**Folding survey quadcopter with a gimballed laser scanner**

**Who needs it and why**
- Survey firms and grid operators map land and inspect lines and bridges, often far from a road.
- A surveying-instrument brand sells it and has it made under contract. Its customers expect field repair, not factory returns.

**What it must do**
- Carry 2.7 kg in all, including a stabilised scanner unit of 0.93 kg.
- Fly 0.7 h with the scanner alone.
- Keep the scanner level in a 40° bank, turn it 270° each way, and tilt it from 25° up to 100° down.
- Sense obstacles ahead, behind, at both sides, above and below.
- Know its position and heading from satellites.
- Land under control after one battery fault.

**Limits**
- Ready to fly with the scanner: 8 kg at most.
- Unfolded, blades off: 900 x 750 x 470 mm at most.
- One person unfolds it and changes batteries and scanner without tools.
- Outdoor use in rain and dust, IP45.

**Must fit**
- The chosen scanner module: 60.4 x 62.4 x 84.1 mm, 420 g, 24 V, 18 W, recording on a microSD card.

**Volume, cost and making**
- 20,000 a year.
- A premium product: accuracy and reliability come before cost, but labour per unit must stay low.
- The maker builds small electromechanical products. Its tools may have straight slides, but no unscrewing or collapsing cores. It does no hand lay-up.

# The design

**What the air and the ground ask**

I start from a 7.23 kg aircraft with its scanner. Filling the payload to 2.7 kg adds 1.77 kg, so it takes off at 9.0 kg. Hover then needs 17.7 N per rotor, or 22 N fully loaded. For landings and rough handling I take 5 g.

Flight time sets the propeller. With 533 mm across, the ideal hover power is 17.7^1.5 / √(2 x 1.225 x 0.223) = 101 W per rotor. At a figure of merit of 0.65 and 86% drive efficiency, four take about 720 W. Electronics and scanner add some 40 W, which makes 760 W. Propellers of 450 mm would make a smaller aircraft, but need about 895 W, and 548 Wh would then last 0.61 h. I keep 533 mm. The closest rotor centres are 592 mm apart, which leaves 59 mm between discs.

The rotors can sit above or below the arms. Above, their wake strikes the arm and pod, and the pod tops are lost. I hang them below: the blades turn 216 mm above the ground, and the pod tops carry antennas. The two satellite antennas on the rear pods stand 649 mm apart, a useful baseline for heading.

At 4,500 rpm and a thrust coefficient of 0.08, a rotor gives about 44 N, twice the loaded hover. Loaded hover asks about 0.65 N m of a motor rated 0.7. Full thrust asks 1.29 of its 1.3 peak, so there is no reserve at the top. The motors drive directly, with an 8 mm shaft in two 688 bearings.

Each blade pulls on its folding post with about 750 N. A post held only at its root would take all of that in bending, so a stamped hub plate ties both tips. The nylon blades are moulded, paired by moment and balanced with their bells.

**Arms that fold but do not rattle**

An over-centre latch is quick, but its play grows with wear. I use a hinge whose two halves form one cone, with a threaded nylon sleeve over both. The cone slopes 3.4°, so friction holds it, and wear only lets the sleeve screw further. The price is 6.5 turns per arm. The rear pins lean 18°, so those arms fold above the front ones. Disc springs hold a folded arm.

Without hand lay-up, arms and legs are sawn from bought phenolic laminate tube. The arm tube is 22 mm outside and 20 inside. At the hinge end's mouth, 44 N x 265 mm = 11.7 N m over 331 mm³ gives 35 MPa, well under the roughly 100 MPa of such laminate. A 5 g landing at 9 kg puts 220 N on each leg. With a 110 mm sideways lever the 25 mm strut sees 56 MPa.

Hinge halves, motor bases and bells are die-cast aluminium A380, machined at fits, holes and threads. Nylon threads are cut after moulding, since the tools cannot unscrew.

**A narrow spine between two packs**

One large pack would be simpler, but its fault ends the flight. I use two 12-cell packs of 274 Wh, joined through ideal diodes on the power board. In flight these are bridged, so that the rotors can brake into the cells; a faulty pack must then drop out by its own cut-off. One pack hovers the aircraft at about 16.5 A; its socket takes 40 A.

The packs slide in from behind on rails, either side of a narrow spine. A cast centre frame stands in that spine. It carries the covers and core board and cools the vision processor: a fan blows along its fins to the tail. One quarter-turn toggle holds both packs. A rearward jolt above about 1 g, less the plugs' grip, lifts it off its detents, and friction alone would then keep it from turning. So each pack has a 0.5 mm rib beside the toggle. Packs that push the toggle carry their ribs along, and these stop it after about 4°, from where it springs back into its detents. Turned by hand, it climbs 0.7 mm out of the detents and clears the ribs.

Belly and deck are moulded in PA6-GF30, as they clamp the arm roots and carry the legs. Six screw bosses in the belly take any payload beyond the scanner. The outer covers are PC-ABS. Walls are 2 mm. Die-cut foam, 1.5 mm thick in 1 mm gaps, seals the seams; lens barrels have O-rings and air openings a water-repellent mesh. Bought stereo modules look in all six directions.

**Keeping the scanner still**

Geared servos would put backlash into every scan line, so all three gimbal axes are direct drives. Pan has the most to turn: about 0.88 kg at a 55 mm radius of gyration is 0.0027 kg m²; at 15 rad/s² that takes 0.04 N m, against 0.08 rated. But the pan arm, roll motor and yoke lie behind the pan axis with no counterweight. I estimate them at 0.17 kg, 65 mm out, so a steady 40° bank asks another 0.17 x 9.81 x 0.065 x sin 40° = 0.07 N m. The listed peak of 0.22 N m would need some 34 kPa of shear in the air gap, which I do not count on.

The head hangs out from the roll motor, so its bearings stand 10.6 mm apart. The nearer one carries 69 N per g, or 345 N at 5 g, against a rating of 386 N. Bearing seats here are turned from 6061-T6; the links are die-cast halves screwed round the motor rims.

Tilt goes 45° up, as far as roll. In a 40° bank a scanner that looks toward the low side needs 40° up, which a range of 30° would miss by 10°. Tilted and rolled at once, the head's corner passes about 1 mm under the pan arm.

Four hollow silicone balls carry the mount. Their axes lean 40° and meet 104 mm above the floor, 2 mm from the gimbal's centre, so side shake tips the scanner less than it would on upright balls. I estimate the sway at 18 Hz, well below the rotors' 47 Hz in hover. Steel lanyards catch the mount if a ball tears. A bayonet ring and release button free the payload.

**Wires, building and service**

Arm harnesses run inside the tubes, with slack at the hinge. Pan has a nine-way slip ring; roll and tilt wires twist in hollow shafts. The payload gets fused 24 V through a keyed plug.

Motors, arms and gimbal are built as units. Belly electronics go in first, then the arms, the deck with its spine, the covers, legs, mount, scanner and packs. A leg comes off with a hand collar and a cover with ordinary screws. Changing an arm means opening the hull, as its plugs sit on the boards inside.

**Check against the brief**

Payload: hovering with 2.7 kg takes about 93% of the motors' rated torque, so thrust and motor heat are to be tested. Flight time: 548 / 760 = 0.72 h to empty cells, so 0.7 h has almost no reserve. With the usual fifth kept for landing it is missed, at 0.58 h, or about 0.42 h fully loaded, both to be tested: the flight controller must turn the aircraft for home by itself, early enough to arrive with that fifth, and 0.7 h takes 760 x 0.7 / 0.8 = 665 Wh in cells of the same weight and size. Such cells have yet to be found, and must still feed a hover on one pack. Mass: met, 7.23 kg against 8 kg. Size: met, 794 x 660 x 418 mm over pods, antenna caps and lamps, where 900 x 750 x 470 mm is allowed. Gimbal travel: met on each axis, with 320° each way for the 270° asked, 45° up for 25°, 120° down for 100°, and 45° of roll. Levelling in a 40° bank: met when the scanner looks toward the low side, as that needs 40° up and tilt has 45°; to be tested in the other directions. Tool-free unfolding and changes: met, as hand-turned sleeves lock the arms, the toggle the packs and the bayonet ring the scanner. Field repair: met for legs and covers, missed for arms, since the leg sockets and the payload mount also tie belly to deck and must come off first. A root slides out of the shut hull once its four screws are out, so the arm's plugs must be able to follow it through the hole; room for their slack, and the foam's seal afterwards, have to be worked out. The scanner, 60.4 x 62.4 mm across, fits its head, which narrows to 60.8 x 62.8 mm inside, and its card is reached through a rubber door. Six-way sensing is fitted; its coverage, satellite heading, landing on one pack and IP45 are to be tested. Moulded and cast parts suit 20,000 a year within the tooling limits; cost and labour are not worked out.

Four weak spots remain. In a steady 40° bank the pan motor can barely hold its heading, with hardly any rated torque left for quick turns. A counterweight ahead of the pan axis or a stronger pan motor has to be worked out before release; the model has neither yet. At 7 GPa the front arm tubes bend about 11 mm at full thrust; if that upsets control, a stiffer tube of the same size fits. Losing one rotor loses the aircraft. Cameras, lamps and button on the top leave a parachute no seat, so the manual must forbid flight over people, and whether the buyer can live with that is still open. Rotor balancing adds a bench step to every unit.

To the buyer: the model that follows still lacks the 665 Wh cells and the way out for an arm's plugs, which leaves your brief unmet. Do not release it without the early return, a pan counterweight or stronger pan motor, and the ban on flight over people, nor before landing on one pack, and thrust and motor heat at full load, are tested.

design.py (build123d, millimetres) builds the pieces and their assembly, and ends with product, the parts list, where each made piece names the folder of its shop programs. Its other words: bodies: what moves as one, the first standing still; joins: how the copies of a body hold; joints: a tree, each at 0 in the pose drawn; stops: copies that meet at the end of a range; followers: pushed along until they touch; springs: their two ends; cables: drawn only; order: each copy with the way it comes from, and how far; show: about six seconds of the product at work; carries: the load of its use; yearly: how many are made in a year; spec: the ratings, loads, sizes and flows of such a product; drives: what moves each axis; tools: tool points with their payload; balances: it walks, flies, swims or balances; harnesses: wires and cables with their ends, holds and runs, cut to length; tolerances: datums, sizes and fits that matter, by piece. Part 1 of 5:

FILE: design.py
"""Folding survey quadcopter with inverted rotors and a laser scanner on a three-axis gimbal. The nose points to -y."""
import math
from functools import cache

from build123d import *


# ---- General
WALL, DRAFT = 2, 1  # mouldings
INSIDE_R = WALL / 2  # where two moulded walls meet
CAST_WALL, CAST_DRAFT = 1.5, 2  # die castings
GLUE_GAP, LEAD_IN = 0.1, 0.3
CLEAR = {1.6: 1.8, 2: 2.2, 2.2: 2.5, 2.9: 3.3, 3: 3.3}  # clearance hole of each screw
PILOT = {2.2: 1.75, 2.9: 2.3}  # cored hole of each thread-forming screw
COUNTERSINK = 4.5  # for M2
SIDES = (1, -1)

# ---- Seals
GASKET_T, SEAL_GAP, GASKET_INSET, GASKET_CORNER = 1.5, 1, 0.2, 0.6  # soft closed-cell foam, squeezed by a third
CORD, GLAND_WIDTH, GLAND_DEPTH, LENS_PLAY = 1.5, 1.9, 1.55, 0.4  # an O-ring on each lens barrel, squeezed 15 to 25%
MESH_T, PANEL_PITCH, PANEL_CORD, PANEL_GLAND = 0.2, 0.75, 1, 0.78

# ---- Skeleton
ARM_Z = 269
FRONT_ROTOR, FRONT_SWEEP, FRONT_ARM = (363, -292), -29, 310  # rotor centre, arm's angle from x, pin to rotor
REAR_ROTOR, REAR_SWEEP, REAR_ARM = (310, 298), 36, 280
FRONT_FOLD, REAR_FOLD = 110, 116
REAR_LEAN = 18  # the rear pins lean, so that these arms fold above the front ones
LEG_TOP, LEG_SPLAY, LEG_LENGTH = (67, 0, 279), 26, 295.4
PAN_Y, TILT_Z = -138, 102

# ---- Arm hinge: x along the arm from the pin, y toward the pin
TUBE_D, TUBE_WALL = 22, 1
PIN_Y, PIN_D, PIN_LENGTH = 15, 4, 28
BUSH_D, BUSH_LENGTH, PIN_PRESS = 5.5, 4, 0.02
KNUCKLE_R, KNUCKLE_BACK, HEEL, FORK_GAP, FORK_REACH = 6, -11, 7, 18, 10.5
BRAKE_D, BRAKE_T = 10, 1.4  # disc springs on one side of the lug and a friction washer on the other hold a folded arm with 1 N m
LUG_HALF = FORK_GAP / 2 - BRAKE_T
SHOULDER_X, BARREL_R = -16, 14.5
HORN_X = SHOULDER_X - SEAL_GAP
SPIGOT_X, SPIGOT_R, WIRE_BORE_R, STUB_SCREWS = -49, 11, 5.8, (-24, -41)
STUB_SEAT_D = 2 * SPIGOT_R + 0.05  # in belly and deck
WEDGE_X, TONGUE_X, TONGUE_TIP_R, TONGUE_IN_R, TONGUE_Y = 14, 19, 14.2, 10.2, -2
TONGUE_LEAD = 0.03  # the sleeve meets the tongue first, then beds on the hinge end's half of the cone
SOCKET_X, TUBE_X, HINGE_END_X, HINGE_BORE_R = 20.5, 22, 45, 7.6
SLEEVE_THREAD, SLEEVE_PITCH, SLEEVE_THREAD_X, NUT_X, RELIEF_R = 28, 2, 24, 35, 12.6
GROMMET_LENGTH, GROMMET_BORE = 7.5, 5
SLEEVE_X, SLEEVE_R, SLEEVE_FLUTES, SLEEVE_TRAVEL = (10, 48), 18.8, 10, 13  # its mouth stands off the heel, so that the cone alone stops it

# ---- Motor pod: origin where the arm's axis meets the rotor's, x outward
POD_X, POD_HALF, POD_DRAFT, POD_CORNER = (-38, 30.5), 15, 1.5, 4
POD_FOOT_Z, FLANGE_Z, SKIRT_Z, POD_TOP_Z = -17, -14.5, -23, 28
HOOD_R, TOWER_X, TUBE_END_X = 14.4, 3, -5
POD_SEAM, SEAM_GAP = [(-45, 0), (10, 0), (19, -12), (36, -12)], 0.2  # parts at the tube's middle
CLAMP_X, COLUMN_D, COLUMN_Z, CLAMP_SEAT_Z = (-27, -9), 7.6, 11, 7
CLAMP_SCREWS = [(x, s * POD_HALF) for x in CLAMP_X for s in SIDES]
POD_POCKETS, KEY_X, KEY_D = [(-35.5, -28.5), (-25.5, -19), (-17, -10.5), (-7.5, 28)], -18, 3
CHAMBER_X = (-4, 27)
MOTOR_SCREWS, MOTOR_PAD_Z = [(x, y) for x in (-12, 12) for y in (-22, 22)], -13.5
LIGHT_HALF, LIGHT_Z = 6.5, (-12, 18)
LIGHT_WINDOW = [(-LIGHT_HALF - 0.5, LIGHT_Z[0]), (LIGHT_HALF + 0.5, LIGHT_Z[0]), (LIGHT_HALF, LIGHT_Z[1]), (-LIGHT_HALF, LIGHT_Z[1])]
NECK_X, NECK_HALF, NECK_HEIGHT = (8.5, 27.5), 11.9, 4  # spigot for the antenna housings
RADOME_ROWS = [(28, 4.2, 29.3, 13.8), (36, 7.6, 29, 13.4), (89, 11.5, 26.5, 9.5)]  # z, x from, x to, half width
RADOME_WALL, DIPOLE_X, DIPOLE_D, DIPOLE_LENGTH = 1.5, 19, 5, 52
CAP_X, CAP_R, CAP_TOP_R, CAP_TOP_Z = 18, 25, 21, 68
GNSS_D, GNSS_HEIGHT = 39, 26
ESC_R, ESC_Z, ESC_T, PHASE_X, PHASE_HOLE_D = 29.5, -21.2, 1.2, 22.5, 8
INSULATOR_T, INSULATOR_HOLE_D, PHASE_BUNDLE_D = 0.25, 6.8, 4.2

# ---- Rotor motor, on the pod's origin
MOTOR_R, BASE_PLATE_Z, BELL_Z, BELL_BAND_Z = 34, -25.5, (-45, -26), -39
STATOR_R, STATOR_BORE_R, STATOR_Z, STATOR_SLOTS, END_TURNS = 30, 11, (-38, -29), 24, 2.3
MAGNET_R, BACK_IRON_R, MAGNET_Z, POLES = 30.3, (31.6, 32.6), (-39, -28), 28
SHAFT_R, BEARING_R, BEARING_W, BEARING_Z = 4, 8, 5, (-41, -31.5)  # 688 bearings
SHAFT_Z, BEARING_PRESS = (-50, -24), 0.012  # N6 seats
JOURNAL_R = SHAFT_R - 0.01  # slides into the inner rings, which are bonded on, so that no press force crosses the balls
SHAFT_END_D, BELL_BORE, SHIM_D, SHIM_T = 6.5, 6.48, 10, 0.3  # a shim keeps each circlip off the standing ring
CLIP_GROOVE_R, CLIP_SLOT, CLIP_T, CLIP_LUG_R = 3.8, 0.9, 0.8, 7  # DIN 471 8 x 0.8
BELL_FLOOR_Z, BELL_VENTS, PILOT_R = -43, (45, 90, 135, 225, 270, 315), 6

# ---- Propeller
PROP_R, PIVOT_X, POST_D = 266.5, 19, 7
HUB_PAD_Z, HUB_FOOT_Z, HUB_PLATE_T, HUB_HALF, HUB_BLOCK = -50, -55.6, 1.5, 8, (10, 13)
HUB_WEB_T, HUB_PAD_D, POST_TIP = 4.5, 13, (5, 1.3)  # each post carries 750 N of blade pull and is piloted in the hub plate
POST_PLAY, POST_POSITION = 0.04, 0.05  # the plate ties the posts against that pull, so neither hole is a slot
GATE_FLAT = 0.6  # on the back of each blade's eye: it sinks the gate's vestige
EYE_R, EYE_T, WASHER_T, BLADE_FOLD, BLADE_STOW = 9, 4.5, 0.5, 90, 84
BLADE_ROWS = [(13, 17.6, 4.3, 4.2, 0), (26, 21, 4.3, 3, 7), (42, 33, 4.3, 1.5, 18), (64, 44, 4.2, 1, 23), (92, 46, 3.8, 1, 20), (130, 41, 3.2, 1, 15),
              (170, 33, 2.6, 1, 12), (210, 25, 2, 1, 10), (235, 17, 1.6, 1, 9), (PROP_R - PIVOT_X, 9, 1.2, 1, 9)]  # from the pivot: width, thickness, edge, angle

# ---- Leg: z up along the strut from its top
STRUT_D, STRUT_TOP, SKID_D, SKID_LENGTH = 25, -25, 18, 304
LEG_SOCKET_R, LEG_NECK_Z, LEG_THREAD, LEG_PITCH = 17, (-43, -30), 30, 1.5
LEG_PAD_X, LEG_FLANGE_T, LEG_FLANGE_HALF = 63.6, 4, 26
LEG_SCREWS = [(y, z) for y in (-21, 21) for z in (261.5, 276.5)]
FERRULE_R, FERRULE_LENGTH, LEG_KEY = 13.9, 9, (8, 3)
FERRULE_FLAT = 13.7  # keeps the gate's vestige off the collar
COLLAR_R, COLLAR_Z, COLLAR_RELIEF_Z, COLLAR_CORE_R, LEG_TRAVEL = 17.6, (-57, -30.5), (-46.5, -43.5), 14.2, 21
TEE_HEIGHT, TEE_HALF, TEE_SEAT_Z = 35, 24, 12
SKID_CAP_R, SKID_CAP_LENGTH, SKID_CAP_END = 13.5, 30, 4

# ---- Fuselage, on the product's origin
BELLY_Z, BAND_Z, DECK_Z, SLAB_Z, RIM_Z, TOP_Z = 243, 255, 283, 380, 405, 414
NOSE_Y, BULKHEAD_Y, BAY_Y, TAIL_Y, SPINE_END_Y, END_Y = -139, -72, -47, 112, 116, 125
HULL_HALF, HORN_HALF, SPINE_HALF, BAY_HALF, SLAB_HALF, END_HALF = 63, 14.5, 24, 52, 61, 52
WALL_Z, FLANK_Y = (DECK_Z + SEAL_GAP, RIM_Z - SEAL_GAP), (BULKHEAD_Y + SEAL_GAP, TAIL_Y - SEAL_GAP)
NOSE_BACK_Y = BULKHEAD_Y - WALL - SEAL_GAP
RIM_SCREW_X, RIM_SCREW_Y, RIM_LUG = 50, (-66, 80), 8
HULL_SIDE_Y, TOP_BEVEL = (-84, 100), 7.5
NOSE_HALF, CHEEK, BROW_Z = 34, (60.5, -98), 399
TUB, TUB_SLOPE = [(27, -136), (60, -82), (60, 80), (33, 120)], 40
PILOT_CAM, RANGER_X, FRONT_STEREO, STEREO_Y, EYE_Z, RIM_HEIGHT = (-11, 379), 18, 49, -130, 380, 1.5
RANGER_PITCH, RANGER_D, STEREO_D, PILOT_LENS_D = 11, 8, 10, 22
NOSE_SCREWS, NOSE_PEG_Y, NOSE_POST_Y = [(s * 41, 319) for s in SIDES], -133, -120
BROW_SCREWS = [(s * 38, 407) for s in SIDES]  # from behind the bulkhead
CHEEK_PEGS = [(s * 57, 376) for s in SIDES]
FRONT_BAR_Y, FRONT_BAR_SCREWS = -127, [(-22, 359), (22, 359)]
SIDE_BASE, SHORT_BASE, SIDE_EYE = 120, 60, (5, 393)  # stereo baselines
STEREO_BACK_Y, PILOT_BODY, VISION_SOCKET_X, SOCKET_HEIGHT = -93, 10, 9, 4.5
VISION_BOSS, VISION_BAR_T, VISION_SCREW = 6, 2, 17
VISION_Y, LAMP_Y = {"belly": 45, "top": -30}, {"belly": 79, "top": 62}
LAMP_PITCH, LAMP_D, LAMP_SCREW, LAMP_BOARD = 26, 12, 13, (66, 18)
GRILLE_Z, GRILLE_PITCH, GRILLE_SLOTS, CHIN_VENT_Y, CHIN_VENTS, CHIN_VENT_PITCH = 297, 6, 12, -130, 12, 4
BELLY_PANEL, BELLY_PANEL_DEPTH, SPARE_PORT, SPARE_PORT_AT = (-19, 19, -30, 28), 0.5, (7, 15), (-37, -81)
ACCESSORY_HOLES, ACCESSORY_DEPTH = [(s * 46, y) for s in SIDES for y in (-53, -35, -5)], 6
BRACKET_SCREWS, BRACKET_PAD_Y = [(s * 15, 276.5) for s in SIDES], -139.6
FOOT_SCREWS, LEAD_PORT, LEAD_PORT_D, PORT_DEPTH = [(s * 18, -108) for s in SIDES], (0, -76), 12, 14
PORT_FLANGE_T, PORT_BORE, PORT_KEYWAY, PORT_PLAY = 1.5, (9, 10), (1.5, 0.5), 0.06  # a size 1 push-pull connector
PORT_GROOVE_Z, PORT_BARB_Z, PORT_BARB, PORT_LATCH_W = (6.3, 8.5), (6.5, 8.5), 0.35, 2.4  # its latches, from the mouth
ELBOW_SLEEVE, ELBOW_DROP, ELBOW_BOOT = (12, 4), 8, (7, 11)  # its angled plug
POWER_BOARD, POWER_Z, BOARD_T, BOARD_CORNER = (-44, 44, -66, 28), 258, 1.6, 2
POWER_SCREWS = [(x, y) for x in (-39, 39) for y in (-38, 2)]
RADIO_Y, RADIO_SIZE, RTK_Y, RTK_SIZE = -104, (27, 34, 7), 99, (40, 16, 7)
RADIO_EARS, RTK_EARS, UNIT_EAR_T = [(s * 17, 13) for s in SIDES], [(s * 23.5, 3) for s in SIDES], 2
BUTTON_AT, BUTTON_D, BUTTON_DEPTH = (32, 92), 12, 10
DECK_HATCH, DECK_RIBS = [(46, -69), (46, -50), (21, -50), (21, -18)], (-13, -3, 12, 52, 84, 94)
KEEL_T, KEEL_HALF, KEEL_TOP_Z, TAP_DEPTH = 2, 4, 390, 7.5
KEEL_FOOT, KEEL_POSTS, KEEL_FRONT, KEEL_REAR = 45, (-58, 20, 98), (300, 365), (292, 375)  # tapped lugs
OUTRIGGER_Y, OUTRIGGER_HALF, OUTRIGGER_W, OUTRIGGER_T = (-8, 89), 21, 7, 6  # cross feet that steady the tower in roll
OUTRIGGER_SCREWS = [(s * (OUTRIGGER_HALF - 3), y) for s in SIDES for y in OUTRIGGER_Y]
GATE_LIP_Y, GATE_LIP = 50, (24, 3)  # a ledge inside each flank's foot keeps its gate off the deck gasket
FLANK_SCREWS, WELL_DEPTH = [(y, z) for y in (-36, 104) for z in (296, 369)], 2
FIN_Y, FIN_Z, FIN_PITCH, FINS, FIN_HEIGHT = (11, 87), 318, 8, 8, 14
FAN_AT, FAN_X, FAN_SIZE, FAN_T, FAN_PITCH, FAN_HUB = (-22, 334), -5, 40, 10, 32, 21
DUCT_Y, DUCT_Z, DUCT_WALL, DUCT_R, OUTLET_X = -45, (307, 381.4), 1.7, 0.8, 15
CORE_AT, CORE_SIZE, CORE_X = (49, 350), (96, 60), 7
CORE_HOLES = [(u, v) for u in (-43, 43) for v in (-25, 25)]
COMPUTER_AT, COMPUTER_SIZE = (-8, 0), (30, 3)
THERMAL_PAD, THERMAL_PAD_T, THERMAL_GAP = 26, 0.75, 0.5  # the pad is squeezed between the module and its seat on the frame
IMU_AT, IMU_SIZE, IMU_FOAM_T = (14, 303), (26, 20, 12), 3

# ---- Battery: x outward, z from its middle
BATTERY_Z, BATTERY_Y, BATTERY_X, BATTERY_HALF = 331.5, (-45, SPINE_END_Y + 0.2), (24.5, 74), 45.5
BATTERY_SEAM_X, BATTERY_WALL, BATTERY_BEVEL = 36, 1.6, 7
RAIL_HALF, RAIL_HEIGHT, RAIL_PLAY, RAIL_Z, SPRUE_PAD = 2, 2.7, 0.25, 285.9, (-12, 0)
GUIDE_T, GUIDE_FLARE, BATTERY_DRAFT, PLUG_PLAY = 1.6, (1.2, 8), 0.7, 0.5
CELL_T, CELL_LAYERS, CELL_PAD = 6.9, 6, (140, 70, 5)  # the foam takes up 8% of swelling
LOUVRE_Y, LOUVRE_PITCH, LOUVRES = [(-36, -19), (-16, 26)], 6, 11
BLADE_PLUG, BLADE_PLUG_Y, BATTERY_SOCKET, SOCKET_FACE_Y = (9, 28), -58, (16, 50), -50.2
LATCH_HALF, LATCH_WIDTH, LATCH_R, LATCH_T, LATCH_LUG, LATCH_WASHER_T, BATTERY_TRAVEL = 36, 15, 10, 4, 6, 0.8, 190
NUB_R, NUB_D, NUB_HEIGHT, LATCH_LIFT, LATCH_SPRING = 8, 3.4, 0.9, 1, (9.8, 13, 2.3)  # the detent lets go at 11 N on the tip
CATCH_Z, CATCH_HEIGHT = 9.5, 0.5  # a rib on each pack, lower than the latch climbs when it is turned by hand

# ---- Damped mount: on the pan axis, z from the floor
DAMPER_R, DAMPER_Z, DAMPER_BEARING, DAMPER_LEAN = 82, 202, 42, 40
BALL_R, BALL_HALF, DAMPER_NECK_D, RING_T, RING_R = 8, 7, 7, 4, 9
BALL_WALL = 1.5  # hollow, so that the payload sways at about 18 Hz, well under the rotors' 48
STRAP_T = RING_T / math.cos(math.radians(DAMPER_LEAN))  # the brackets' thickness, measured upright
SPIDER_Z, SPIDER_R, SPIDER_LEG = (205, 216), 21.5, 9
SPIDER_ROOT_Z = SPIDER_Z[1] - STRAP_T
STRAP_W, BRACKET_SHOULDER, CROSS_BAR_Y, STAY_X = 7, (23, -5), (-38, -33), 32
PAYLOAD_PILOT_R, CONTACT_R, GUIDE_PINS = 14.4, 13, [(-7, 2.5), (7, 3.2)]
STAY_Z, LUG_T, CONTACT_Z, PLUG_T = 240.3, 3, 210, 3
NECK_SCREWS, NECK_SEAT_Z = [(x, y) for x in (-11.6, 11.6) for y in (-11.6, 11.6)], 213.8
SOCKET_CAP_R, SOCKET_CAP_Z, SOCKET_CAP_SCREW, EAR_T = 15.6, 228, 17.8, 3.5
SOCKET_CAP_EARS, FERRITE_AT, FERRITE_DIP, FERRITE_D, FERRITE_LENGTH, CABLE_D = (-90, 15, 165), (0, -94, 212), 22, 13, 20, 3.5
LANYARD_D, LANYARD_HOLE_D, LANYARD_R, LANYARD_STOP = 0.8, 1.5, 32, (3, 4)  # from each rear leg to a stay

# ---- Payload bayonet: the ring hangs on the neck's lugs, and a quarter turn brings its lip under the payload's
LOCK_RING_Z, LOCK_GROOVE_Z, LOCK_TURN, LOCK_PLAY, PAYLOAD_TRAVEL = (201, SPIDER_ROOT_Z - 0.1), (203, 209.2), 90, 0.1, 25
BAYONET_R, BAYONET_LUG_R, BAYONET_GAP, MILL_R = 18.2, 20, 0.8, 1.1
BAYONET_LUGS = [(90, 10), (210, 6), (330, 6)]  # bearing and width: they enter one way only
HEADING_PIN, HEADING_PIN_AT = (2, 6), (0, BAYONET_R)
RELEASE_R, RELEASE_W, RELEASE_HEIGHT, RELEASE_TRAVEL = (17, 24), 4.8, 3.8, 1.7
TOOTH_R, TOOTH_W, TOOTH_DEPTH, TOOTH_TRACK_R = 20.5, 3, 1.4, 19.2
RELEASE_SPRING_D, RELEASE_SPRING_WIRE, RELEASE_SPRING_LENGTH = 2.5, 0.3, 5.7

# ---- Gimbal motor: z along its axis from the rotor's face
CUP_R, CUP_BORE_R, CUP_GAP, CUP_END = 17, 15.5, 0.5, 20
RIM_R, SEAT_SCREWS = CUP_BORE_R - 0.02, (60, 120, 240, 300)  # four screws draw a link's halves onto each rim
CARRIER_SCREW_Z, ROTOR_SCREW_Z, LEAD_HOLE_D, DRIVER_BORE = 11.6, -2.7, 2.6, 6.5
ROTOR_RIM_Z, ROTOR_WEB_T, ROTOR_RECESS_R, ROTOR_STEP_R, HOLLOW_R, ROTOR_END, WIRE_SLOT = (-5.4, -0.7), 1.6, 10, 14.1, 2.75, 12.5, (6, 2)
SMALL_BEARING_R, SMALL_BEARING_W, SMALL_BEARING_Z = 7, 4, (0.6, 6.2)  # MR148 bearings
SLIP_JOURNAL_R = SHAFT_R - 0.01  # the inner rings slide on, and are bonded under 10 N of preload
STRETCH = {"Gimbal": 0, "Roll": 5, "Idler": 0}  # the roll bearings stand wider apart: 69 N a g from the overhung head, rated 386
CARRIER_Z, CARRIER_WEB_Z, CARRIER_RECESS_R, CARRIER_TUBE_R = (9, 14.2), SMALL_BEARING_Z[1] + SMALL_BEARING_W, 11.6, 8
SMALL_STATOR_R, SMALL_STATOR_Z, SMALL_END_TURNS, LEAD_HOLE = 13, (1.5, 7.5), 1, (0, 10.2)
DRIVER_R, DRIVER_T, DRIVER_SCREWS = 15.2, 1, [(9.4, 9.4), (-9.4, -9.4)]

# ---- Slip ring in the pan motor's hollow shaft
SLIP_RING_D, SLIP_RING_LENGTH, SLIP_RING_FLANGE, SLIP_RING_PLAY = 2 * HOLLOW_R, 15, (12, 1), 0.04
SLIP_SHAFT_D, SLIP_SHAFT_FLATS, SLIP_SHAFT_LENGTH = 3.8, 3.2, 2.5
SLIP_RING_Z = -ROTOR_WEB_T - SLIP_RING_FLANGE[1]
SLIP_SHAFT_Z = SLIP_RING_Z + SLIP_RING_LENGTH
SLIP_BUSH_LENGTH, SLIP_BUSH_FLANGE = 2.1, (7.5, 0.6)

# ---- Gimbal stops, just beyond the controller's ranges: pan 330 each way
TILT_STOPS, TILT_PIN, TILT_PIN_R, TILT_PIN_BEARING = (-125, 50), (3, 12), 12.5, 110  # in the idler, clear of the rim screws
PAN_SKIRT_R, PAN_SKIRT_Z = 19, 8.4
STOP_ROOM_R, STOP_ROOM_Z, STOP_GROOVE_R, STOP_GROOVE_Z = 17.3, 7, 18, (1.3, 3.8)
FINGER_ANGLE, FINGER_HEIGHT, STOP_RIB_ANGLE, STOP_SPLIT, PAN_PIN, PAN_PIN_Z = 20, 4.4, 16, 5, (2, 4), 5.7
PAN_PIN_BEARING = 90 - FINGER_ANGLE / 2

# ---- Gimbal links and head: origin where the three axes meet
PAN_FACE, ROLL_FACE, TILT_FACE, LINK_HALF = 83, 88, 38, 11
PAN_ARM = [(0, 73.5), (44, 73.5), (92, 27), (92, 0), (107.5, 0), (107.5, 31), (50, 82.5), (0, 82.5)]
YOKE_OUT, YOKE_IN = [(57.5, 0), (57.5, 62), (37, 85)], [(32, 73), (45, 58), (45, 0)]
HEAD_HALF, HEAD_Z, HEAD_FRONT, HEAD_BACK = 33, (-19, 49), 45, 43
CHIN_HALF, CHIN_Z, CHIN_FRONT, HEAD_CORNER, HEAD_DRAFT = 30.5, -56, 40, 5, 1.5
FACE_T, WINDOW, WINDOW_T = 2.4, (26, -9, 41), 1.1
SCANNER_SCREWS = [(s * 27.5, z) for s in SIDES for z in (-13.5, 43.5)]
CHIN_SCREWS = [(s * 24.5, -50) for s in SIDES]
MAP_LENS, MAP_LENS_D, AUX_LENS, AUX_LENS_D = (-11, -33), 20, (11, -41), 9
LENS_RIM, MAP_BODY, AUX_BODY, HEAD_IMU_BODY, HEAD_IMU_AT = 1.2, 28, 10, 14, (-10, -38)
HEAD_IMU_SCREWS = [(HEAD_IMU_AT[0] + s * 10, HEAD_IMU_AT[1]) for s in SIDES]
CARD_AT, CARD_PORT = (0, -11), (14, 3)  # the recorder's microSD slot

# ---- Sockets on the boards, and their pins
VOLTS, RADIO_SOCKET_Y, RTK_SOCKET_Y = 52.8, 12, 4
RADIO_COAX, RTK_COAX, COAX_HEIGHT = [(s * 9, y) for y in (-10, 6) for s in SIDES], [(s * 4, -4) for s in SIDES], 1.2
SCANNER_SOCKETS, SCANNER_SOCKET_Z = [(16, 0), (-11, 6), (5, 6), (-2, 16)], -15.7
ESC_SUPPLY, ESC_SIGNAL, PHASE_PAD_X, PHASE_PITCH = (17, 8), (17, -8), 12, 4.5
PACK_PLUG, ARM_PLUG_X, ARM_SIGNAL_X, LAMP_SOCKET_X = (35, -59), 18, 5.5, 21
PORT_START, PORT_PITCH, PORT_INSET = -33.8, 9.8, 4
TOP_PORTS = ("front", "pilot", "top", "right", "left", "tail", "lamp", "button")
PAYLOAD_BUS = ["+24V", "+24V", "GND", "GND", "PAY_H", "PAY_L", "PPS", "ETH_P", "ETH_N"]  # a CAN of its own, the time pulse, and 100BASE-T1
SIGNAL_BUS = ["PWM1", "PWM2", "PWM3", "PWM4", "GND", "+5V_FC", "KEY", "ARMED", "PAY_ON", "PULSE", "PAY_H", "PAY_L", "GND", "ETH_P", "ETH_N"]
RECEIVER_BUS, PACK_BUS = ["+5V_RTK", "CAN_H", "CAN_L", "PULSE", "GND"], ["CAN_H", "CAN_L", "KEY"]
CORE_BUS = ["+5V", "+5V", "GND", "GND", "CAN_H", "CAN_L", "LAMP", "BEACON"]
LAMP_BUS = ["+5V", "LAMP", "BEACON", "GND"]
IMU_BUS = ["+5V_FLIGHT", "SCK", "MISO", "MOSI", "CS", "GND"]


# ======== Features ========
CUT, COMMON = Mode.SUBTRACT, Mode.INTERSECT
CENTRE = [(0, 0)]


def at_x(x):
    """Sketch plane (y, z), facing +x."""
    return Plane.YZ.offset(x)


def at_y(y):
    """Sketch plane (x, z), facing -y."""
    return Plane.XZ.offset(-y)


def at_z(z):
    """Sketch plane (x, y), facing +z."""
    return Plane.XY.offset(z)


def slope(angle):
    return math.tan(math.radians(angle))


def polar(r, angle):
    return r * math.cos(math.radians(angle)), r * math.sin(math.radians(angle))


def rect(u0, u1, v0, v1):
    return [(u0, v0), (u1, v0), (u1, v1), (u0, v1)]


def around(centre, width, height):
    return rect(centre[0] - width / 2, centre[0] + width / 2, centre[1] - height / 2, centre[1] + height / 2)


def strap(start, end, width):
    """Corners of a strip between two points."""
    du, dv = polar(width / 2, math.degrees(math.atan2(end[1] - start[1], end[0] - start[0])) + 90)
    return [(start[0] - du, start[1] - dv), (end[0] - du, end[1] - dv), (end[0] + du, end[1] + dv), (start[0] + du, start[1] + dv)]


def both_sides(half):
    return [*half, *[(-u, v) for u, v in reversed(half)]]


def shrunk(corners, by):
    """An anticlockwise outline with every side moved inward."""
    points, out = [Vector(c) for c in corners], []
    for before, here, after in zip(points[-1:] + points, points, points[1:] + points[:1]):
        a, b = (Vector(0, 0, 1).cross(side.normalized()) for side in (here - before, after - here))
        out.append(tuple(here + (a + b) * (by / (1 + a.dot(b))))[:2])
    return out


def band(path):
    """Corners of a gasket strip that lies to the left of an open path."""
    points = [Vector(p) for p in path]
    run = [tuple(2 * points[0] - points[1]), *path, tuple(2 * points[-1] - points[-2])]
    return shrunk(run, GASKET_INSET)[1:-1] + shrunk(run, GASKET_INSET + WALL)[-2:0:-1]


def outline(on, corners, radius=0):
    if sum(a[0] * b[1] - a[1] * b[0] for a, b in zip(corners, corners[1:] + corners[:1])) < 0:
        corners = corners[::-1]
    with BuildSketch(on) as sketch:
        Polygon(*corners, align=None)
        if radius:
            fillet(sketch.vertices(), radius)
    return sketch.sketch


def pad(on, corners, depth, taper=0, radius=0, mode=Mode.ADD):
    """Extrudes an outline from a plane, backward if the depth is negative; the taper narrows it on its way."""
    side = 1 if depth > 0 else -1
    with BuildPart() as prism:
        extrude(outline(Plane.XY, [(u, side * v) for u, v in corners], radius), amount=abs(depth))
        if taper:
            draft([face for face in prism.faces() if abs(face.normal_at().Z) < 0.5], Plane.XY, taper)
    add(prism.part.moved(on.location * Rot(90 - 90 * side, 0, 0)), mode=mode)


def pegs(on, spots, d, depth, draft=0, mode=Mode.ADD):
    """Round bosses standing on a plane, d across at their root."""
    tip = d / 2 - abs(depth) * slope(draft)
    peg = Solid.make_cone(d / 2, tip, abs(depth)) if draft else Solid.make_cylinder(d / 2, abs(depth))
    add([peg.moved(on.location * Pos(*spot) * Rot(0 if depth > 0 else 180, 0, 0)) for spot in spots], mode=mode)


def holes(on, spots, d, depth, draft=0):
    pegs(on, spots, d, depth, draft, CUT)


def countersinks(on, spots, side):
    """In a face that looks along the plane's normal (1) or against it (-1)."""
    holes(on, spots, COUNTERSINK, -side * (COUNTERSINK - CLEAR[2]) / 2, 45)


def turned(on, profile, spots=CENTRE, mode=Mode.ADD):
    """Revolves a profile of (radius, height) about a plane's normal."""
    with BuildPart() as solid:
        revolve(outline(Plane.XZ, profile), Axis.Z)
    add([solid.part.moved(on.location * Pos(*spot)) for spot in spots], mode=mode)


def sector(on, profile, start, end, mode=Mode.ADD):
    """Revolves a profile of (radius, height) from one bearing to another."""
    with BuildPart() as solid:
        revolve(outline(Plane.XZ, profile), Axis.Z, end - start)
    add(solid.part.moved(on.location * Rot(0, 0, start)), mode=mode)


def radial(on, bearing, r, z):
    """The plane that touches a cylinder about another plane's normal, facing outward."""
    return Plane(on.location * Rot(0, 0, bearing) * Pos(r, 0, z) * Rot(0, 90, 0))


def trim(plane):
    """Takes off all that lies in front of a plane."""
    split(bisect_by=plane, keep=Keep.BOTTOM)


def facet(a, b, c):
    """The plane through three points, which run anticlockwise seen from its front."""
    return Plane(a, z_dir=(Vector(b) - Vector(a)).cross(Vector(c) - Vector(a)))


def point(place, *xyz):
    return [round(v, 3) for v in (place * Pos(*xyz)).position]


def way(place, *xyz):
    return [round(v, 6) for v in ((place * Pos(*xyz)).position - place.position).normalized()]


def arm_place(side, front):
    """Origin on the arm's axis beside the pin, x outward, z up."""
    (x, y), sweep, length = (FRONT_ROTOR, FRONT_SWEEP, FRONT_ARM) if front else (REAR_ROTOR, REAR_SWEEP, REAR_ARM)
    return Pos(side * x, y, ARM_Z) * Rot(0, 0, sweep if side > 0 else 180 - sweep) * Pos(-length, 0, 0)


ARM_PLACES = [arm_place(side, front) for front in (True, False) for side in SIDES]
LEG_PLACE = Pos(*LEG_TOP) * Rot(0, -LEG_SPLAY, 0)
DAMPER_PLACES = [Rot(0, 0, bearing) * Pos(DAMPER_R, 0, DAMPER_Z) * Rot(0, DAMPER_LEAN, 0)
                 for bearing in (-DAMPER_BEARING, DAMPER_BEARING - 180, DAMPER_BEARING, 180 - DAMPER_BEARING)]


# ======== Arms ========
def fork_plane(fold):
    """On the pin, x along the folded arm."""
    return Plane(Pos(0, PIN_Y) * Rot(0, 0, fold))


STUB_BORE = [(WIRE_BORE_R + 0.8, SPIGOT_X), (WIRE_BORE_R, SHOULDER_X - 2), (TONGUE_IN_R - 0.6, SHOULDER_X + 3), (TONGUE_IN_R, 0), (TONGUE_IN_R + 0.6, TONGUE_X)]


def stub_casting(fold, fork_gap, fork_draft=0):
    """Fixed half of the hinge: spigot, barrel, fork, and the tapered tongue that the sleeve wedges."""
    with BuildPart() as stub:
        turned(at_x(0), [(0, SPIGOT_X), (SPIGOT_R - 0.5, SPIGOT_X), (SPIGOT_R, SPIGOT_X + 0.5), (SPIGOT_R, SHOULDER_X), (BARREL_R - 1, SHOULDER_X + 0.12),
                         (BARREL_R, SHOULDER_X + 1.3), (BARREL_R, WEDGE_X), (TONGUE_TIP_R, TONGUE_X), (0, TONGUE_X)])
        pad(at_z(-20), [(0, TONGUE_Y), (TONGUE_X + 1, TONGUE_Y - 0.7), (TONGUE_X + 1, 20), (0, 20)], 40, mode=CUT)
        for side in SIDES:
            pad(at_z(0), rect(KNUCKLE_BACK, -0.5, 6, PIN_Y + KNUCKLE_R + 0.1), side * PIN_LENGTH / 2, 1.5, 1)
            pegs(at_z(0), [(0, PIN_Y)], 2 * KNUCKLE_R, side * PIN_LENGTH / 2, 1.5)
        turned(at_x(0), [(0, SPIGOT_X), *STUB_BORE, (0, TONGUE_X)], mode=CUT)
        depth = 2 * KNUCKLE_R + 3
        flare = depth * slope(fork_draft)  # the fork's floor stops the folded arm
        pad(Plane(fork_plane(fold).location * at_x(-FORK_REACH).location),
            [(KNUCKLE_R, -fork_gap / 2 + flare), (KNUCKLE_R, fork_gap / 2 - flare), (KNUCKLE_R - depth, fork_gap / 2), (KNUCKLE_R - depth, -fork_gap / 2)], FORK_REACH + 12.5, mode=CUT)
    return stub.part


def stub(fold, lean):
    with BuildPart() as part:
        add(stub_casting(fold, FORK_GAP))
        holes(at_z(-PIN_LENGTH / 2), [(0, PIN_Y)], PIN_D - PIN_PRESS, PIN_LENGTH)
        holes(Plane(Rot(-lean, 0, 0)).offset(-SPIGOT_R), [(x, 0) for x in STUB_SCREWS], 3, 2 * SPIGOT_R)  # M3, upright in the hull
    return part.part


def make_front_stub():
    return stub(FRONT_FOLD, 0)


def make_left_rear_stub():
    return stub(REAR_FOLD, -REAR_LEAN)


def make_right_rear_stub():
    return stub(REAR_FOLD, REAR_LEAN)


def hinge_end_casting(socket):
    """Moving half of the hinge: lug, heel, the bed of the tongue, and the other half of its cone. socket: the profile of its outer end."""
    r = SLEEVE_THREAD / 2 - 0.1
    with BuildPart() as end:
        turned(at_x(0), [(HINGE_BORE_R + 0.7, 0), (BARREL_R - 0.1, 0), (BARREL_R - TONGUE_LEAD, WEDGE_X), (TONGUE_TIP_R - TONGUE_LEAD, TONGUE_X), *socket, (HINGE_BORE_R, SOCKET_X)])
        with BuildPart(mode=CUT):
            pad(at_x(0), [(TONGUE_Y + 0.7, 15), (-16, 15), (-16, -15), (TONGUE_Y + 0.7, -15), (TONGUE_Y - 0.8, 0)], TONGUE_X + 1)
            turned(at_x(0), [(0, 0), (TONGUE_IN_R - 0.1, 0), (TONGUE_IN_R + 0.5, TONGUE_X + 0.2), (r + 1, TONGUE_X + 0.6), (r + 1, TONGUE_X + 1), (0, TONGUE_X + 1)], mode=CUT)
        for side in SIDES:
            half = side * LUG_HALF
            pegs(at_z(0), [(0, PIN_Y)], 2 * KNUCKLE_R - 0.3, half, 1.5)
            pad(at_z(0), rect(0.3, HEEL, PIN_Y - KNUCKLE_R, PIN_Y + KNUCKLE_R), half, 1.5, 0.8)
            holes(at_z(half), [(0, PIN_Y)], 2 * KNUCKLE_R + 0.6, side * 8, -3)  # room for the fork
    return end.part


def make_hinge_end():
    r, seat = SLEEVE_THREAD / 2, TUBE_D / 2 + GLUE_GAP
    with BuildPart() as end:
        add(hinge_end_casting([(r, SOCKET_X), (RELIEF_R, SOCKET_X), (RELIEF_R, SLEEVE_THREAD_X), (r, SLEEVE_THREAD_X), (r, HINGE_END_X - 1.4), (r - 1.4, HINGE_END_X),
                               (seat + 0.4, HINGE_END_X), (seat, HINGE_END_X - 0.4), (seat, TUBE_X), (HINGE_BORE_R + 0.1, TUBE_X)]))
        holes(at_z(-FORK_GAP / 2), [(0, PIN_Y)], BUSH_D, FORK_GAP)
        for side in SIDES:
            holes(at_z(side * LUG_HALF), [(0, PIN_Y)], BUSH_D + 2 * LEAD_IN, -side * LEAD_IN, 45)
    return end.part


def sleeve_moulding(bore):
    """Screws along the hinge end; its conical mouth closes on the stub's tongue and the hinge end alike. bore: the radius at each end of the thread."""
    (mouth, end), r = SLEEVE_X, SLEEVE_THREAD / 2
    with BuildPart() as sleeve:
        turned(at_x(0), [(BARREL_R, WEDGE_X), (BARREL_R + 0.2, mouth), (SLEEVE_R, mouth), (SLEEVE_R - 0.6, end - 5), (r + 1.4, end),
                         (bore[1], end), (bore[0], NUT_X), (r + 0.03, NUT_X), (TONGUE_TIP_R, TONGUE_X)])
        holes(at_x(mouth), [polar(SLEEVE_R + 1.4, 360 / SLEEVE_FLUTES * (k + 0.5)) for k in range(SLEEVE_FLUTES)], 5.6, end - mouth, -DRAFT)
    return sleeve.part


def make_lock_sleeve():
    return sleeve_moulding((SLEEVE_THREAD / 2, SLEEVE_THREAD / 2))


def tube(d, length):
    with BuildPart() as part:
        with BuildSketch():
            Circle(d / 2)
            Circle(d / 2 - TUBE_WALL, mode=CUT)
        extrude(amount=length)
    return part.part


def arm_tube(arm):
    with BuildPart() as part:
        add(tube(TUBE_D, arm + TUBE_END_X - TUBE_X))
        holes(at_x(0), [(0, arm + KEY_X - TUBE_X)], KEY_D, TUBE_D)  # keys the pod
    return part.part


def make_front_arm_tube():
    return arm_tube(FRONT_ARM)


def make_rear_arm_tube():
    return arm_tube(REAR_ARM)


def grommet(mouth_r, tip_r):
    """Closes an end of the arm and grips its harness."""
    bore, squeeze = GROMMET_BORE / 2, 0.04
    return ring([(bore + 1, 0), (mouth_r + squeeze, 0), (tip_r + squeeze, GROMMET_LENGTH), (tip_r - 0.6, GROMMET_LENGTH + 1), (bore, GROMMET_LENGTH + 1), (bore + 0.1, 1.5)])


def make_stub_grommet():
    return grommet(STUB_BORE[0][0], STUB_BORE[0][0] - 0.2)


def make_tube_grommet():
    return grommet(TUBE_D / 2 - TUBE_WALL, TUBE_D / 2 - TUBE_WALL)


# ======== Motor pods ========
def pod_form(inset=0):
    """Hood over the tube and the tower that carries the antenna."""
    with BuildPart() as form:
        pad(at_z(POD_FOOT_Z), shrunk(rect(TOWER_X, POD_X[1], -POD_HALF, POD_HALF), inset), POD_TOP_Z - POD_FOOT_Z - inset, POD_DRAFT, POD_CORNER - inset)
        if not inset:
            with BuildPart():
                pegs(at_x(POD_X[0]), CENTRE, 2 * HOOD_R, TOWER_X + 5 - POD_X[0])
                trim(Plane((POD_X[0], 0, POD_FOOT_Z), z_dir=(-1, 0, slope(POD_DRAFT))))
            pegs(at_z(POD_FOOT_Z), CLAMP_SCREWS, COLUMN_D, COLUMN_Z - POD_FOOT_Z, 0.7)
    return form.part


def beyond_seam(side):
    """Takes off what lies above (1) or below (-1) the seam between pod base and cover."""
    line = [(x, z - side * SEAM_GAP / 2) for x, z in POD_SEAM]
    pad(at_y(40), [*line, (line[-1][0], side * 40), (line[0][0], side * 40)], 80, mode=CUT)


def make_pod_base():
    """Cradle for the tube over a skirt that houses the speed controller."""
    inner = POD_HALF - 2.6
    with BuildPart() as base:
        pad(at_z(POD_FOOT_Z), rect(*POD_X, -POD_HALF, POD_HALF), -POD_FOOT_Z, POD_DRAFT, POD_CORNER)
        pegs(at_z(POD_FOOT_Z), CLAMP_SCREWS, COLUMN_D, -POD_FOOT_Z, 0.7)  # columns run down to the flange
        beyond_seam(1)
        turned(at_z(0), [(0, POD_FOOT_Z), (MOTOR_R - 5, POD_FOOT_Z), (MOTOR_R - 2.6, POD_FOOT_Z - 1.2), (MOTOR_R - 2.4, SKIRT_Z), (MOTOR_R - 0.2, SKIRT_Z),
                         (MOTOR_R, POD_FOOT_Z), (MOTOR_R - 6, FLANGE_Z), (0, FLANGE_Z)])
        for span in POD_POCKETS:
            pad(at_z(0), rect(*span, -inner, inner), FLANGE_Z, DRAFT, 1.5, CUT)
        pad(at_z(FLANGE_Z), rect(*CHAMBER_X, -inner + 0.8, inner - 0.8), POD_FOOT_Z - FLANGE_Z, DRAFT, 3, CUT)
        holes(at_x(POD_X[0]), CENTRE, TUBE_D, TUBE_END_X - POD_X[0])
        pegs(at_z(FLANGE_Z), [(KEY_X, 0)], KEY_D, -FLANGE_Z - TUBE_D / 2 + TUBE_WALL, DRAFT)
        pegs(at_z(POD_FOOT_Z), MOTOR_SCREWS, 7, MOTOR_PAD_Z - POD_FOOT_Z, 3)
        pegs(at_z(POD_FOOT_Z), MOTOR_SCREWS, 6.4, ESC_Z + ESC_T - POD_FOOT_Z, 3)
        holes(at_z(MOTOR_PAD_Z), MOTOR_SCREWS, CLEAR[3] + 0.1, -7, 0.5)
        holes(at_z(0), CLAMP_SCREWS, PILOT[2.2] + 0.1, FLANGE_Z - 0.5, 0.6)
    return base.part


def neck(play=0):
    return shrunk(rect(*NECK_X, -NECK_HALF, NECK_HALF), -play)


def make_pod_cover():
    with BuildPart() as cover:
        add(pod_form())
        pad(at_z(POD_TOP_Z), neck(), NECK_HEIGHT, 3, 2.5)
        add(pod_form(WALL), mode=CUT)
        pad(at_z(POD_TOP_Z - WALL), neck(-1.3), NECK_HEIGHT + WALL, 3, 1.2, CUT)
        beyond_seam(-1)
        holes(at_x(POD_X[0]), CENTRE, TUBE_D, TOWER_X + 6 - POD_X[0])
        pad(at_x(POD_X[1] - 5), LIGHT_WINDOW, 6, mode=CUT)
        holes(at_z(CLAMP_SEAT_Z), CLAMP_SCREWS, 4.5, 8, -DRAFT)
        holes(at_z(0), CLAMP_SCREWS, CLEAR[2.2], CLAMP_SEAT_Z)
    return cover.part


def make_pod_lens():
    """Navigation light; z points out of the pod, x down."""
    height = LIGHT_Z[1] - LIGHT_Z[0]
    with BuildPart() as lens:
        pad(at_z(0), rect(-height / 2 - 1.5, height / 2 - 0.2, -LIGHT_HALF - 2, LIGHT_HALF + 2), 2.2, 25, 2.5)
        pad(at_z(0), around((0, 0), height - 0.8, 2 * (LIGHT_HALF - GLUE_GAP)), -1, 3, 1)
    return lens.part


def make_radome():
    top, x0, x1, half = RADOME_ROWS[-1]
    roof = top - RADOME_WALL
    with BuildPart() as radome:
        loft([outline(at_z(z), rect(a, b, -h, h), 3.5) for z, a, b, h in RADOME_ROWS], ruled=True)
        fillet(radome.edges().group_by(Axis.Z)[-1], 2)
        loft([outline(at_z(POD_TOP_Z), neck(GLUE_GAP), 2.5), outline(at_z(POD_TOP_Z + NECK_HEIGHT), neck(GLUE_GAP - NECK_HEIGHT * slope(3)), 2.3),
              outline(at_z(roof), shrunk(rect(x0, x1, -half, half), RADOME_WALL), 2)], ruled=True, mode=CUT)
        pegs(at_z(roof), [(DIPOLE_X, 0)], DIPOLE_D + 2.6, -3, DRAFT)  # holds the aerial's tip
        holes(at_z(roof), [(DIPOLE_X, 0)], DIPOLE_D + GLUE_GAP, -3, -DRAFT)
    return radome.part


def make_antenna_dish():
    lip = CAP_R - RADOME_WALL - GLUE_GAP
    with BuildPart() as dish:
        turned(at_z(POD_TOP_Z), [(0, 0), (CAP_R, 0), (CAP_R, WALL), (lip, WALL), (lip - 0.3, WALL + 3), (lip - 1.5, WALL + 3), (lip - 1.7, WALL),
                                 (GNSS_D / 2, WALL), (GNSS_D / 2 - 0.2, WALL + 3), (GNSS_D / 2 - 1.8, WALL + 3), (GNSS_D / 2 - 2, WALL), (0, WALL)], [(CAP_X, 0)])
        pad(at_z(POD_TOP_Z), neck(GLUE_GAP), WALL, 3, 2.5, CUT)
    return dish.part


def make_antenna_cap():
    height = CAP_TOP_Z - POD_TOP_Z - WALL
    with BuildPart() as cap:
        Cone(CAP_R, CAP_TOP_R, height, align=(Align.CENTER, Align.CENTER, Align.MIN))
        fillet(cap.edges().group_by(Axis.Z)[-1], 3.5)
        offset(amount=-RADOME_WALL, openings=cap.faces().sort_by(Axis.Z)[0])
    return cap.part


def make_speed_controller():
    with BuildPart() as board:
        pegs(at_z(0), CENTRE, 2 * ESC_R, ESC_T)
        holes(at_z(0), MOTOR_SCREWS, 3.2, ESC_T)
        holes(at_z(0), [(PHASE_X, 0)], PHASE_HOLE_D, ESC_T)
    return board.part

def make_insulator():
    """Film between the speed controller's solder joints and the motor base"""
    with BuildPart() as film:
        pegs(at_z(0), CENTRE, 2 * ESC_R, INSULATOR_T)
        holes(at_z(0), MOTOR_SCREWS, INSULATOR_HOLE_D, INSULATOR_T)
        holes(at_z(0), [(PHASE_X, 0)], PHASE_HOLE_D, INSULATOR_T)
    return film.part


def make_phase_grommet():
    """Closes the motor base round the three leads, which are bedded in it with silicone"""
    bore, r, plate = PHASE_BUNDLE_D / 2, PHASE_HOLE_D / 2 + 0.04, SKIRT_Z - BASE_PLATE_Z
    return ring([(bore + 1, -0.8), (r + 1, -0.8), (r + 1, 0), (r + plate * slope(6), 0), (r, plate), (bore, plate), (bore + 0.1, 1)])


# ======== Rotor motors and propellers ========
def motor_base_casting(hub):
    """hub: the profile of the bearing tube, from the plate's underside round to its top."""
    with BuildPart() as base:
        turned(at_z(0), [(MOTOR_R - 4, SKIRT_Z), (MOTOR_R - 3.8, SKIRT_Z + 1.5), (MOTOR_R - 2.7, SKIRT_Z + 1.5), (MOTOR_R - 2.5, SKIRT_Z), (MOTOR_R, SKIRT_Z),
                         (MOTOR_R - 0.15, BASE_PLATE_Z), *hub])
        pegs(at_z(SKIRT_Z), MOTOR_SCREWS, 6.6, ESC_Z - SKIRT_Z, 5)
        holes(at_z(SKIRT_Z), [(PHASE_X, 0)], PHASE_HOLE_D, BASE_PLATE_Z - SKIRT_Z, -6)
    return base.part


def make_motor_base():
    (low, high), seat = BEARING_Z, BEARING_R - BEARING_PRESS / 2
    with BuildPart() as base:
        add(motor_base_casting([(STATOR_BORE_R + 2, BASE_PLATE_Z), (STATOR_BORE_R + 1.7, STATOR_Z[1]), (STATOR_BORE_R - 0.02, STATOR_Z[1]), (STATOR_BORE_R - 0.02, low + 0.4),
                                (STATOR_BORE_R - 0.42, low), (seat + 0.3, low), (seat, low + 0.3), (seat, low + BEARING_W), (seat - 0.8, low + BEARING_W),
                                (seat - 0.8, high), (seat, high), (seat, SKIRT_Z - 0.3), (seat + 0.3, SKIRT_Z)]))
        holes(at_z(ESC_Z), MOTOR_SCREWS, 3, BASE_PLATE_Z - ESC_Z)
    return base.part


def bell_casting(rim, hub, stock=0):
    """rim, hub: the profiles of the magnet seat and the shaft boss. stock: on the propeller's seat and pilot."""
    foot = BELL_Z[0]
    with BuildPart() as bell:
        turned(at_z(0), [(PILOT_R + stock, foot - stock), (MOTOR_R - 1.2 - stock, foot - stock), (MOTOR_R - 0.4, foot + 0.8), (MOTOR_R - 0.2, BELL_BAND_Z - 1), *rim,
                         (BACK_IRON_R[0] - 0.2, BELL_FLOOR_Z + 1), (BACK_IRON_R[0] - 1.2, BELL_FLOOR_Z), (SHAFT_R + 3, BELL_FLOOR_Z), *hub])
        pegs(at_z(BELL_FLOOR_Z), [(s * PIVOT_X, 0) for s in SIDES], 7, BEARING_Z[0] - BELL_FLOOR_Z, 10)
        holes(at_z(BELL_FLOOR_Z), [polar(21.5, a) for a in BELL_VENTS], 12, foot - stock - BELL_FLOOR_Z, 7)
    return bell.part


def make_motor_bell():
    top, seat = BELL_Z[1], BACK_IRON_R[1] + 0.02
    with BuildPart() as bell:
        add(bell_casting([(MOTOR_R, BELL_BAND_Z), (MOTOR_R, top), (seat + 0.3, top), (seat, top - 0.3), (seat, MAGNET_Z[0]), (BACK_IRON_R[0], MAGNET_Z[0])],
                         [(SHAFT_R + 1.1, BEARING_Z[0]), (0, BEARING_Z[0]), (0, SHAFT_Z[0]), (PILOT_R - LEAD_IN, SHAFT_Z[0]), (PILOT_R, SHAFT_Z[0] + LEAD_IN)]))
        holes(at_z(SHAFT_Z[0]), CENTRE, BELL_BORE, 10)
        holes(at_z(BEARING_Z[0]), CENTRE, BELL_BORE + 2 * LEAD_IN, -LEAD_IN, 45)
        holes(at_z(BELL_Z[0]), [(s * PIVOT_X, 0) for s in SIDES], 3, 5)
    return bell.part


def make_motor_shaft():
    """Pressed into the bell up to its shoulder, which sets the circlip's groove."""
    (low, high), shoulder, end = SHAFT_Z, BEARING_Z[0], SHAFT_END_D / 2
    with BuildPart() as shaft:
        turned(at_z(0), [(0, low), (end - 0.4, low), (end, low + 0.4), (end, shoulder), (JOURNAL_R, shoulder), (JOURNAL_R, high - 0.4), (JOURNAL_R - 0.4, high), (0, high)])
        turned(at_z(BEARING_Z[1] + BEARING_W + SHIM_T), rect(CLIP_GROOVE_R, SHAFT_R + 1, 0, CLIP_SLOT), mode=CUT)
    return shaft.part


def hub_casting(post, pilot, stock=0):
    """Two posts for the blades, and a block between them that stops their fold. post, pilot: their profiles. stock: on the face."""
    top, pivots = BELL_Z[0], [(s * PIVOT_X, 0) for s in SIDES]
    with BuildPart() as hub:
        for length, width, low, taper, radius in ((PIVOT_X + HUB_HALF, HUB_HALF, top - HUB_WEB_T, 3, HUB_HALF - 1), (*HUB_BLOCK, HUB_FOOT_Z, 1.5, 1.5)):
            pad(at_z(top + stock), around((0, 0), 2 * length, 2 * width), low - top - stock, taper, radius)
        turned(at_z(0), [(0, top - HUB_WEB_T), (HUB_PAD_D / 2 + 0.3, top - HUB_WEB_T), *post], pivots)
        pad(at_z(HUB_FOOT_Z), around((0, 0), 2 * HUB_BLOCK[0] - 5, 2 * HUB_BLOCK[1] - 7), top - HUB_WEB_T - HUB_FOOT_Z, 4, 3, CUT)
        turned(at_z(0), [(0, top - HUB_WEB_T), *pilot, (0, top + stock)], mode=CUT)
    return hub.part


def make_propeller_hub():
    top, bore, tip_d, tip_length = BELL_Z[0], PILOT_R + 0.015, POST_TIP[0] - POST_PLAY, POST_TIP[1]
    with BuildPart() as hub:
        add(hub_casting([(HUB_PAD_D / 2, HUB_PAD_Z), (POST_D / 2, HUB_PAD_Z), (POST_D / 2, HUB_FOOT_Z), (tip_d / 2, HUB_FOOT_Z), (tip_d / 2, HUB_FOOT_Z - tip_length), (0, HUB_FOOT_Z - tip_length)],
                        [(bore, top - HUB_WEB_T), (bore, top - LEAD_IN), (bore + LEAD_IN, top)]))
        holes(at_z(top), [(s * PIVOT_X, 0) for s in SIDES], 3.2, -13)
    return hub.part


def make_hub_plate():
    with BuildPart() as plate:
        pad(at_z(0), around((0, 0), 2 * (PIVOT_X + HUB_HALF), 2 * HUB_HALF), HUB_PLATE_T, radius=HUB_HALF - 1)
        holes(at_z(0), [(s * PIVOT_X, 0) for s in SIDES], POST_TIP[0], HUB_PLATE_T)
        holes(at_z(0), CENTRE, HUB_HALF, HUB_PLATE_T)
    return plate.part


def aerofoil(x, width, thickness, edge, angle):
    """A flat-bottomed section; the leading edge is toward +y."""
    def spot(chord, lift):
        y = width * (0.5 - chord)
        return y, y * slope(angle) + lift

    with BuildSketch(at_x(x)) as section:
        with BuildLine():
            Spline([spot(chord, edge / 2 + (thickness - edge) * rise) for chord, rise in ((0, 0), (0.12, 0.68), (0.32, 1), (0.65, 0.7), (1, 0))])
            Polyline(spot(1, edge / 2), spot(1, -edge / 2), spot(0, -edge / 2), spot(0, edge / 2))
        make_face()
    return section.sketch


@cache
def make_ccw_blade():
    """Blades are paired by their moment, and each propeller and bell is balanced to G6.3."""
    with BuildPart() as blade:
        loft([aerofoil(*row) for row in BLADE_ROWS])
        with BuildSketch():
            Circle(EYE_R)
            Rectangle(BLADE_ROWS[0][0], 2 * EYE_R, align=(Align.MIN, Align.CENTER))
            Circle(POST_D / 2 + 0.15, mode=CUT)
            with Locations((-EYE_R, 0)):
                Rectangle(2 * GATE_FLAT, 2 * EYE_R, mode=CUT)
        extrude(amount=EYE_T / 2, both=True)
    return blade.part


def make_cw_blade():
    with BuildPart() as blade:
        mirror(make_ccw_blade(), Plane.XZ)
    return blade.part


# ======== Legs ========
SOCKET_BEVEL = Plane((LEG_SOCKET_R, 0, -10), z_dir=(1, 0, 0.6))


def on_leg(plane):
    """A plane of the fuselage, seen from the left leg."""
    return Plane(LEG_PLACE.inverse() * plane.location)


def leg_socket_casting(neck_profile, bore):
    """A slanting cup on a flange. neck_profile, bore: its lower end, outside and inside."""
    with BuildPart() as socket:
        turned(at_z(0), [(0, 20), (LEG_SOCKET_R + 0.9, 20), (LEG_SOCKET_R, LEG_NECK_Z[1]), *neck_profile, (0, LEG_NECK_Z[0])])
        trim(on_leg(at_z(DECK_Z)))
        trim(SOCKET_BEVEL)
        split(bisect_by=on_leg(at_x(LEG_PAD_X)), keep=Keep.TOP)
        pad(on_leg(at_x(LEG_PAD_X)), rect(-LEG_FLANGE_HALF, LEG_FLANGE_HALF, BAND_Z + 1, DECK_Z + 5), LEG_FLANGE_T, 8, 4)
        trim(on_leg(at_z(DECK_Z)))
        with BuildPart(mode=CUT):
            turned(at_z(0), [(0, LEG_NECK_Z[0]), *bore, (STRUT_D / 2 - 1, STRUT_TOP), (STRUT_D / 2 - 1.6, -6), (0, -6)])
            split(bisect_by=on_leg(at_x(LEG_PAD_X + 2)), keep=Keep.TOP)
        pad(at_y(20), [(-LEG_KEY[0] / 2 - 0.3, LEG_NECK_Z[0]), (LEG_KEY[0] / 2 + 0.3, LEG_NECK_Z[0]), (LEG_KEY[0] / 2, LEG_NECK_Z[0] + LEG_KEY[1]),
                       (-LEG_KEY[0] / 2, LEG_NECK_Z[0] + LEG_KEY[1])], 40, mode=CUT)
    return socket.part


def make_leg_socket():
    (low, high), r, bore = LEG_NECK_Z, LEG_THREAD / 2, STRUT_D / 2 + 0.05
    with BuildPart() as socket:
        add(leg_socket_casting([(r - 1, high), (r - 1, high - 3), (r, high - 3), (r, low + 1), (r - 1, low)], [(bore + 0.4, low), (bore, low + 0.4), (bore, STRUT_TOP)]))
        holes(on_leg(at_x(LEG_PAD_X)), LEG_SCREWS, CLEAR[2.9], LEG_FLANGE_T)
    return socket.part


def make_leg_ferrule():
    """Bonded on the strut; its keys enter the socket and keep the skid fore and aft."""
    top, bore = LEG_NECK_Z[0], STRUT_D / 2 + 0.05
    with BuildPart() as ferrule:
        turned(at_z(top), [(bore, -FERRULE_LENGTH), (FERRULE_R + 0.2, -FERRULE_LENGTH), (FERRULE_R - 0.1, LEG_KEY[1] - 0.3), (bore + 0.12, LEG_KEY[1] - 0.3)])
        for side in SIDES:
            pad(at_y(20), [(side * (LEG_KEY[0] / 2 + 0.2), top), (side * 20, top), (side * 20, top + LEG_KEY[1]), (side * (LEG_KEY[0] / 2 - 0.1), top + LEG_KEY[1])], 40, mode=CUT)
        trim(Plane((FERRULE_FLAT, 0, top - FERRULE_LENGTH), z_dir=(1, 0, slope(DRAFT))))
    return ferrule.part


def collar_moulding(bore):
    """bore: its profile, from the lip to the mouth."""
    (low, high), r, lip = COLLAR_Z, LEG_THREAD / 2, LEG_NECK_Z[0] - FERRULE_LENGTH
    with BuildPart() as collar:
        turned(at_z(0), [(COLLAR_R, high), (COLLAR_R - 0.4, lip + 2), (r, low), (STRUT_D / 2 + 0.2, low), (STRUT_D / 2 + 0.3, lip), *bore])
        for side in SIDES:  # thumb ribs
            pad(at_z(high), around((0, side * (COLLAR_R + 0.2)), 3, 4), -17, DRAFT, 0.8)
    return collar.part


def make_leg_collar():
    r, relief = LEG_THREAD / 2, COLLAR_RELIEF_Z[0]
    return collar_moulding([(COLLAR_CORE_R, LEG_NECK_Z[0] - FERRULE_LENGTH), (COLLAR_CORE_R, relief), (r, relief), (r, COLLAR_Z[1])])


def make_leg_strut():
    return tube(STRUT_D, LEG_LENGTH + STRUT_TOP - TEE_SEAT_Z)


def make_skid():
    return tube(SKID_D, SKID_LENGTH)
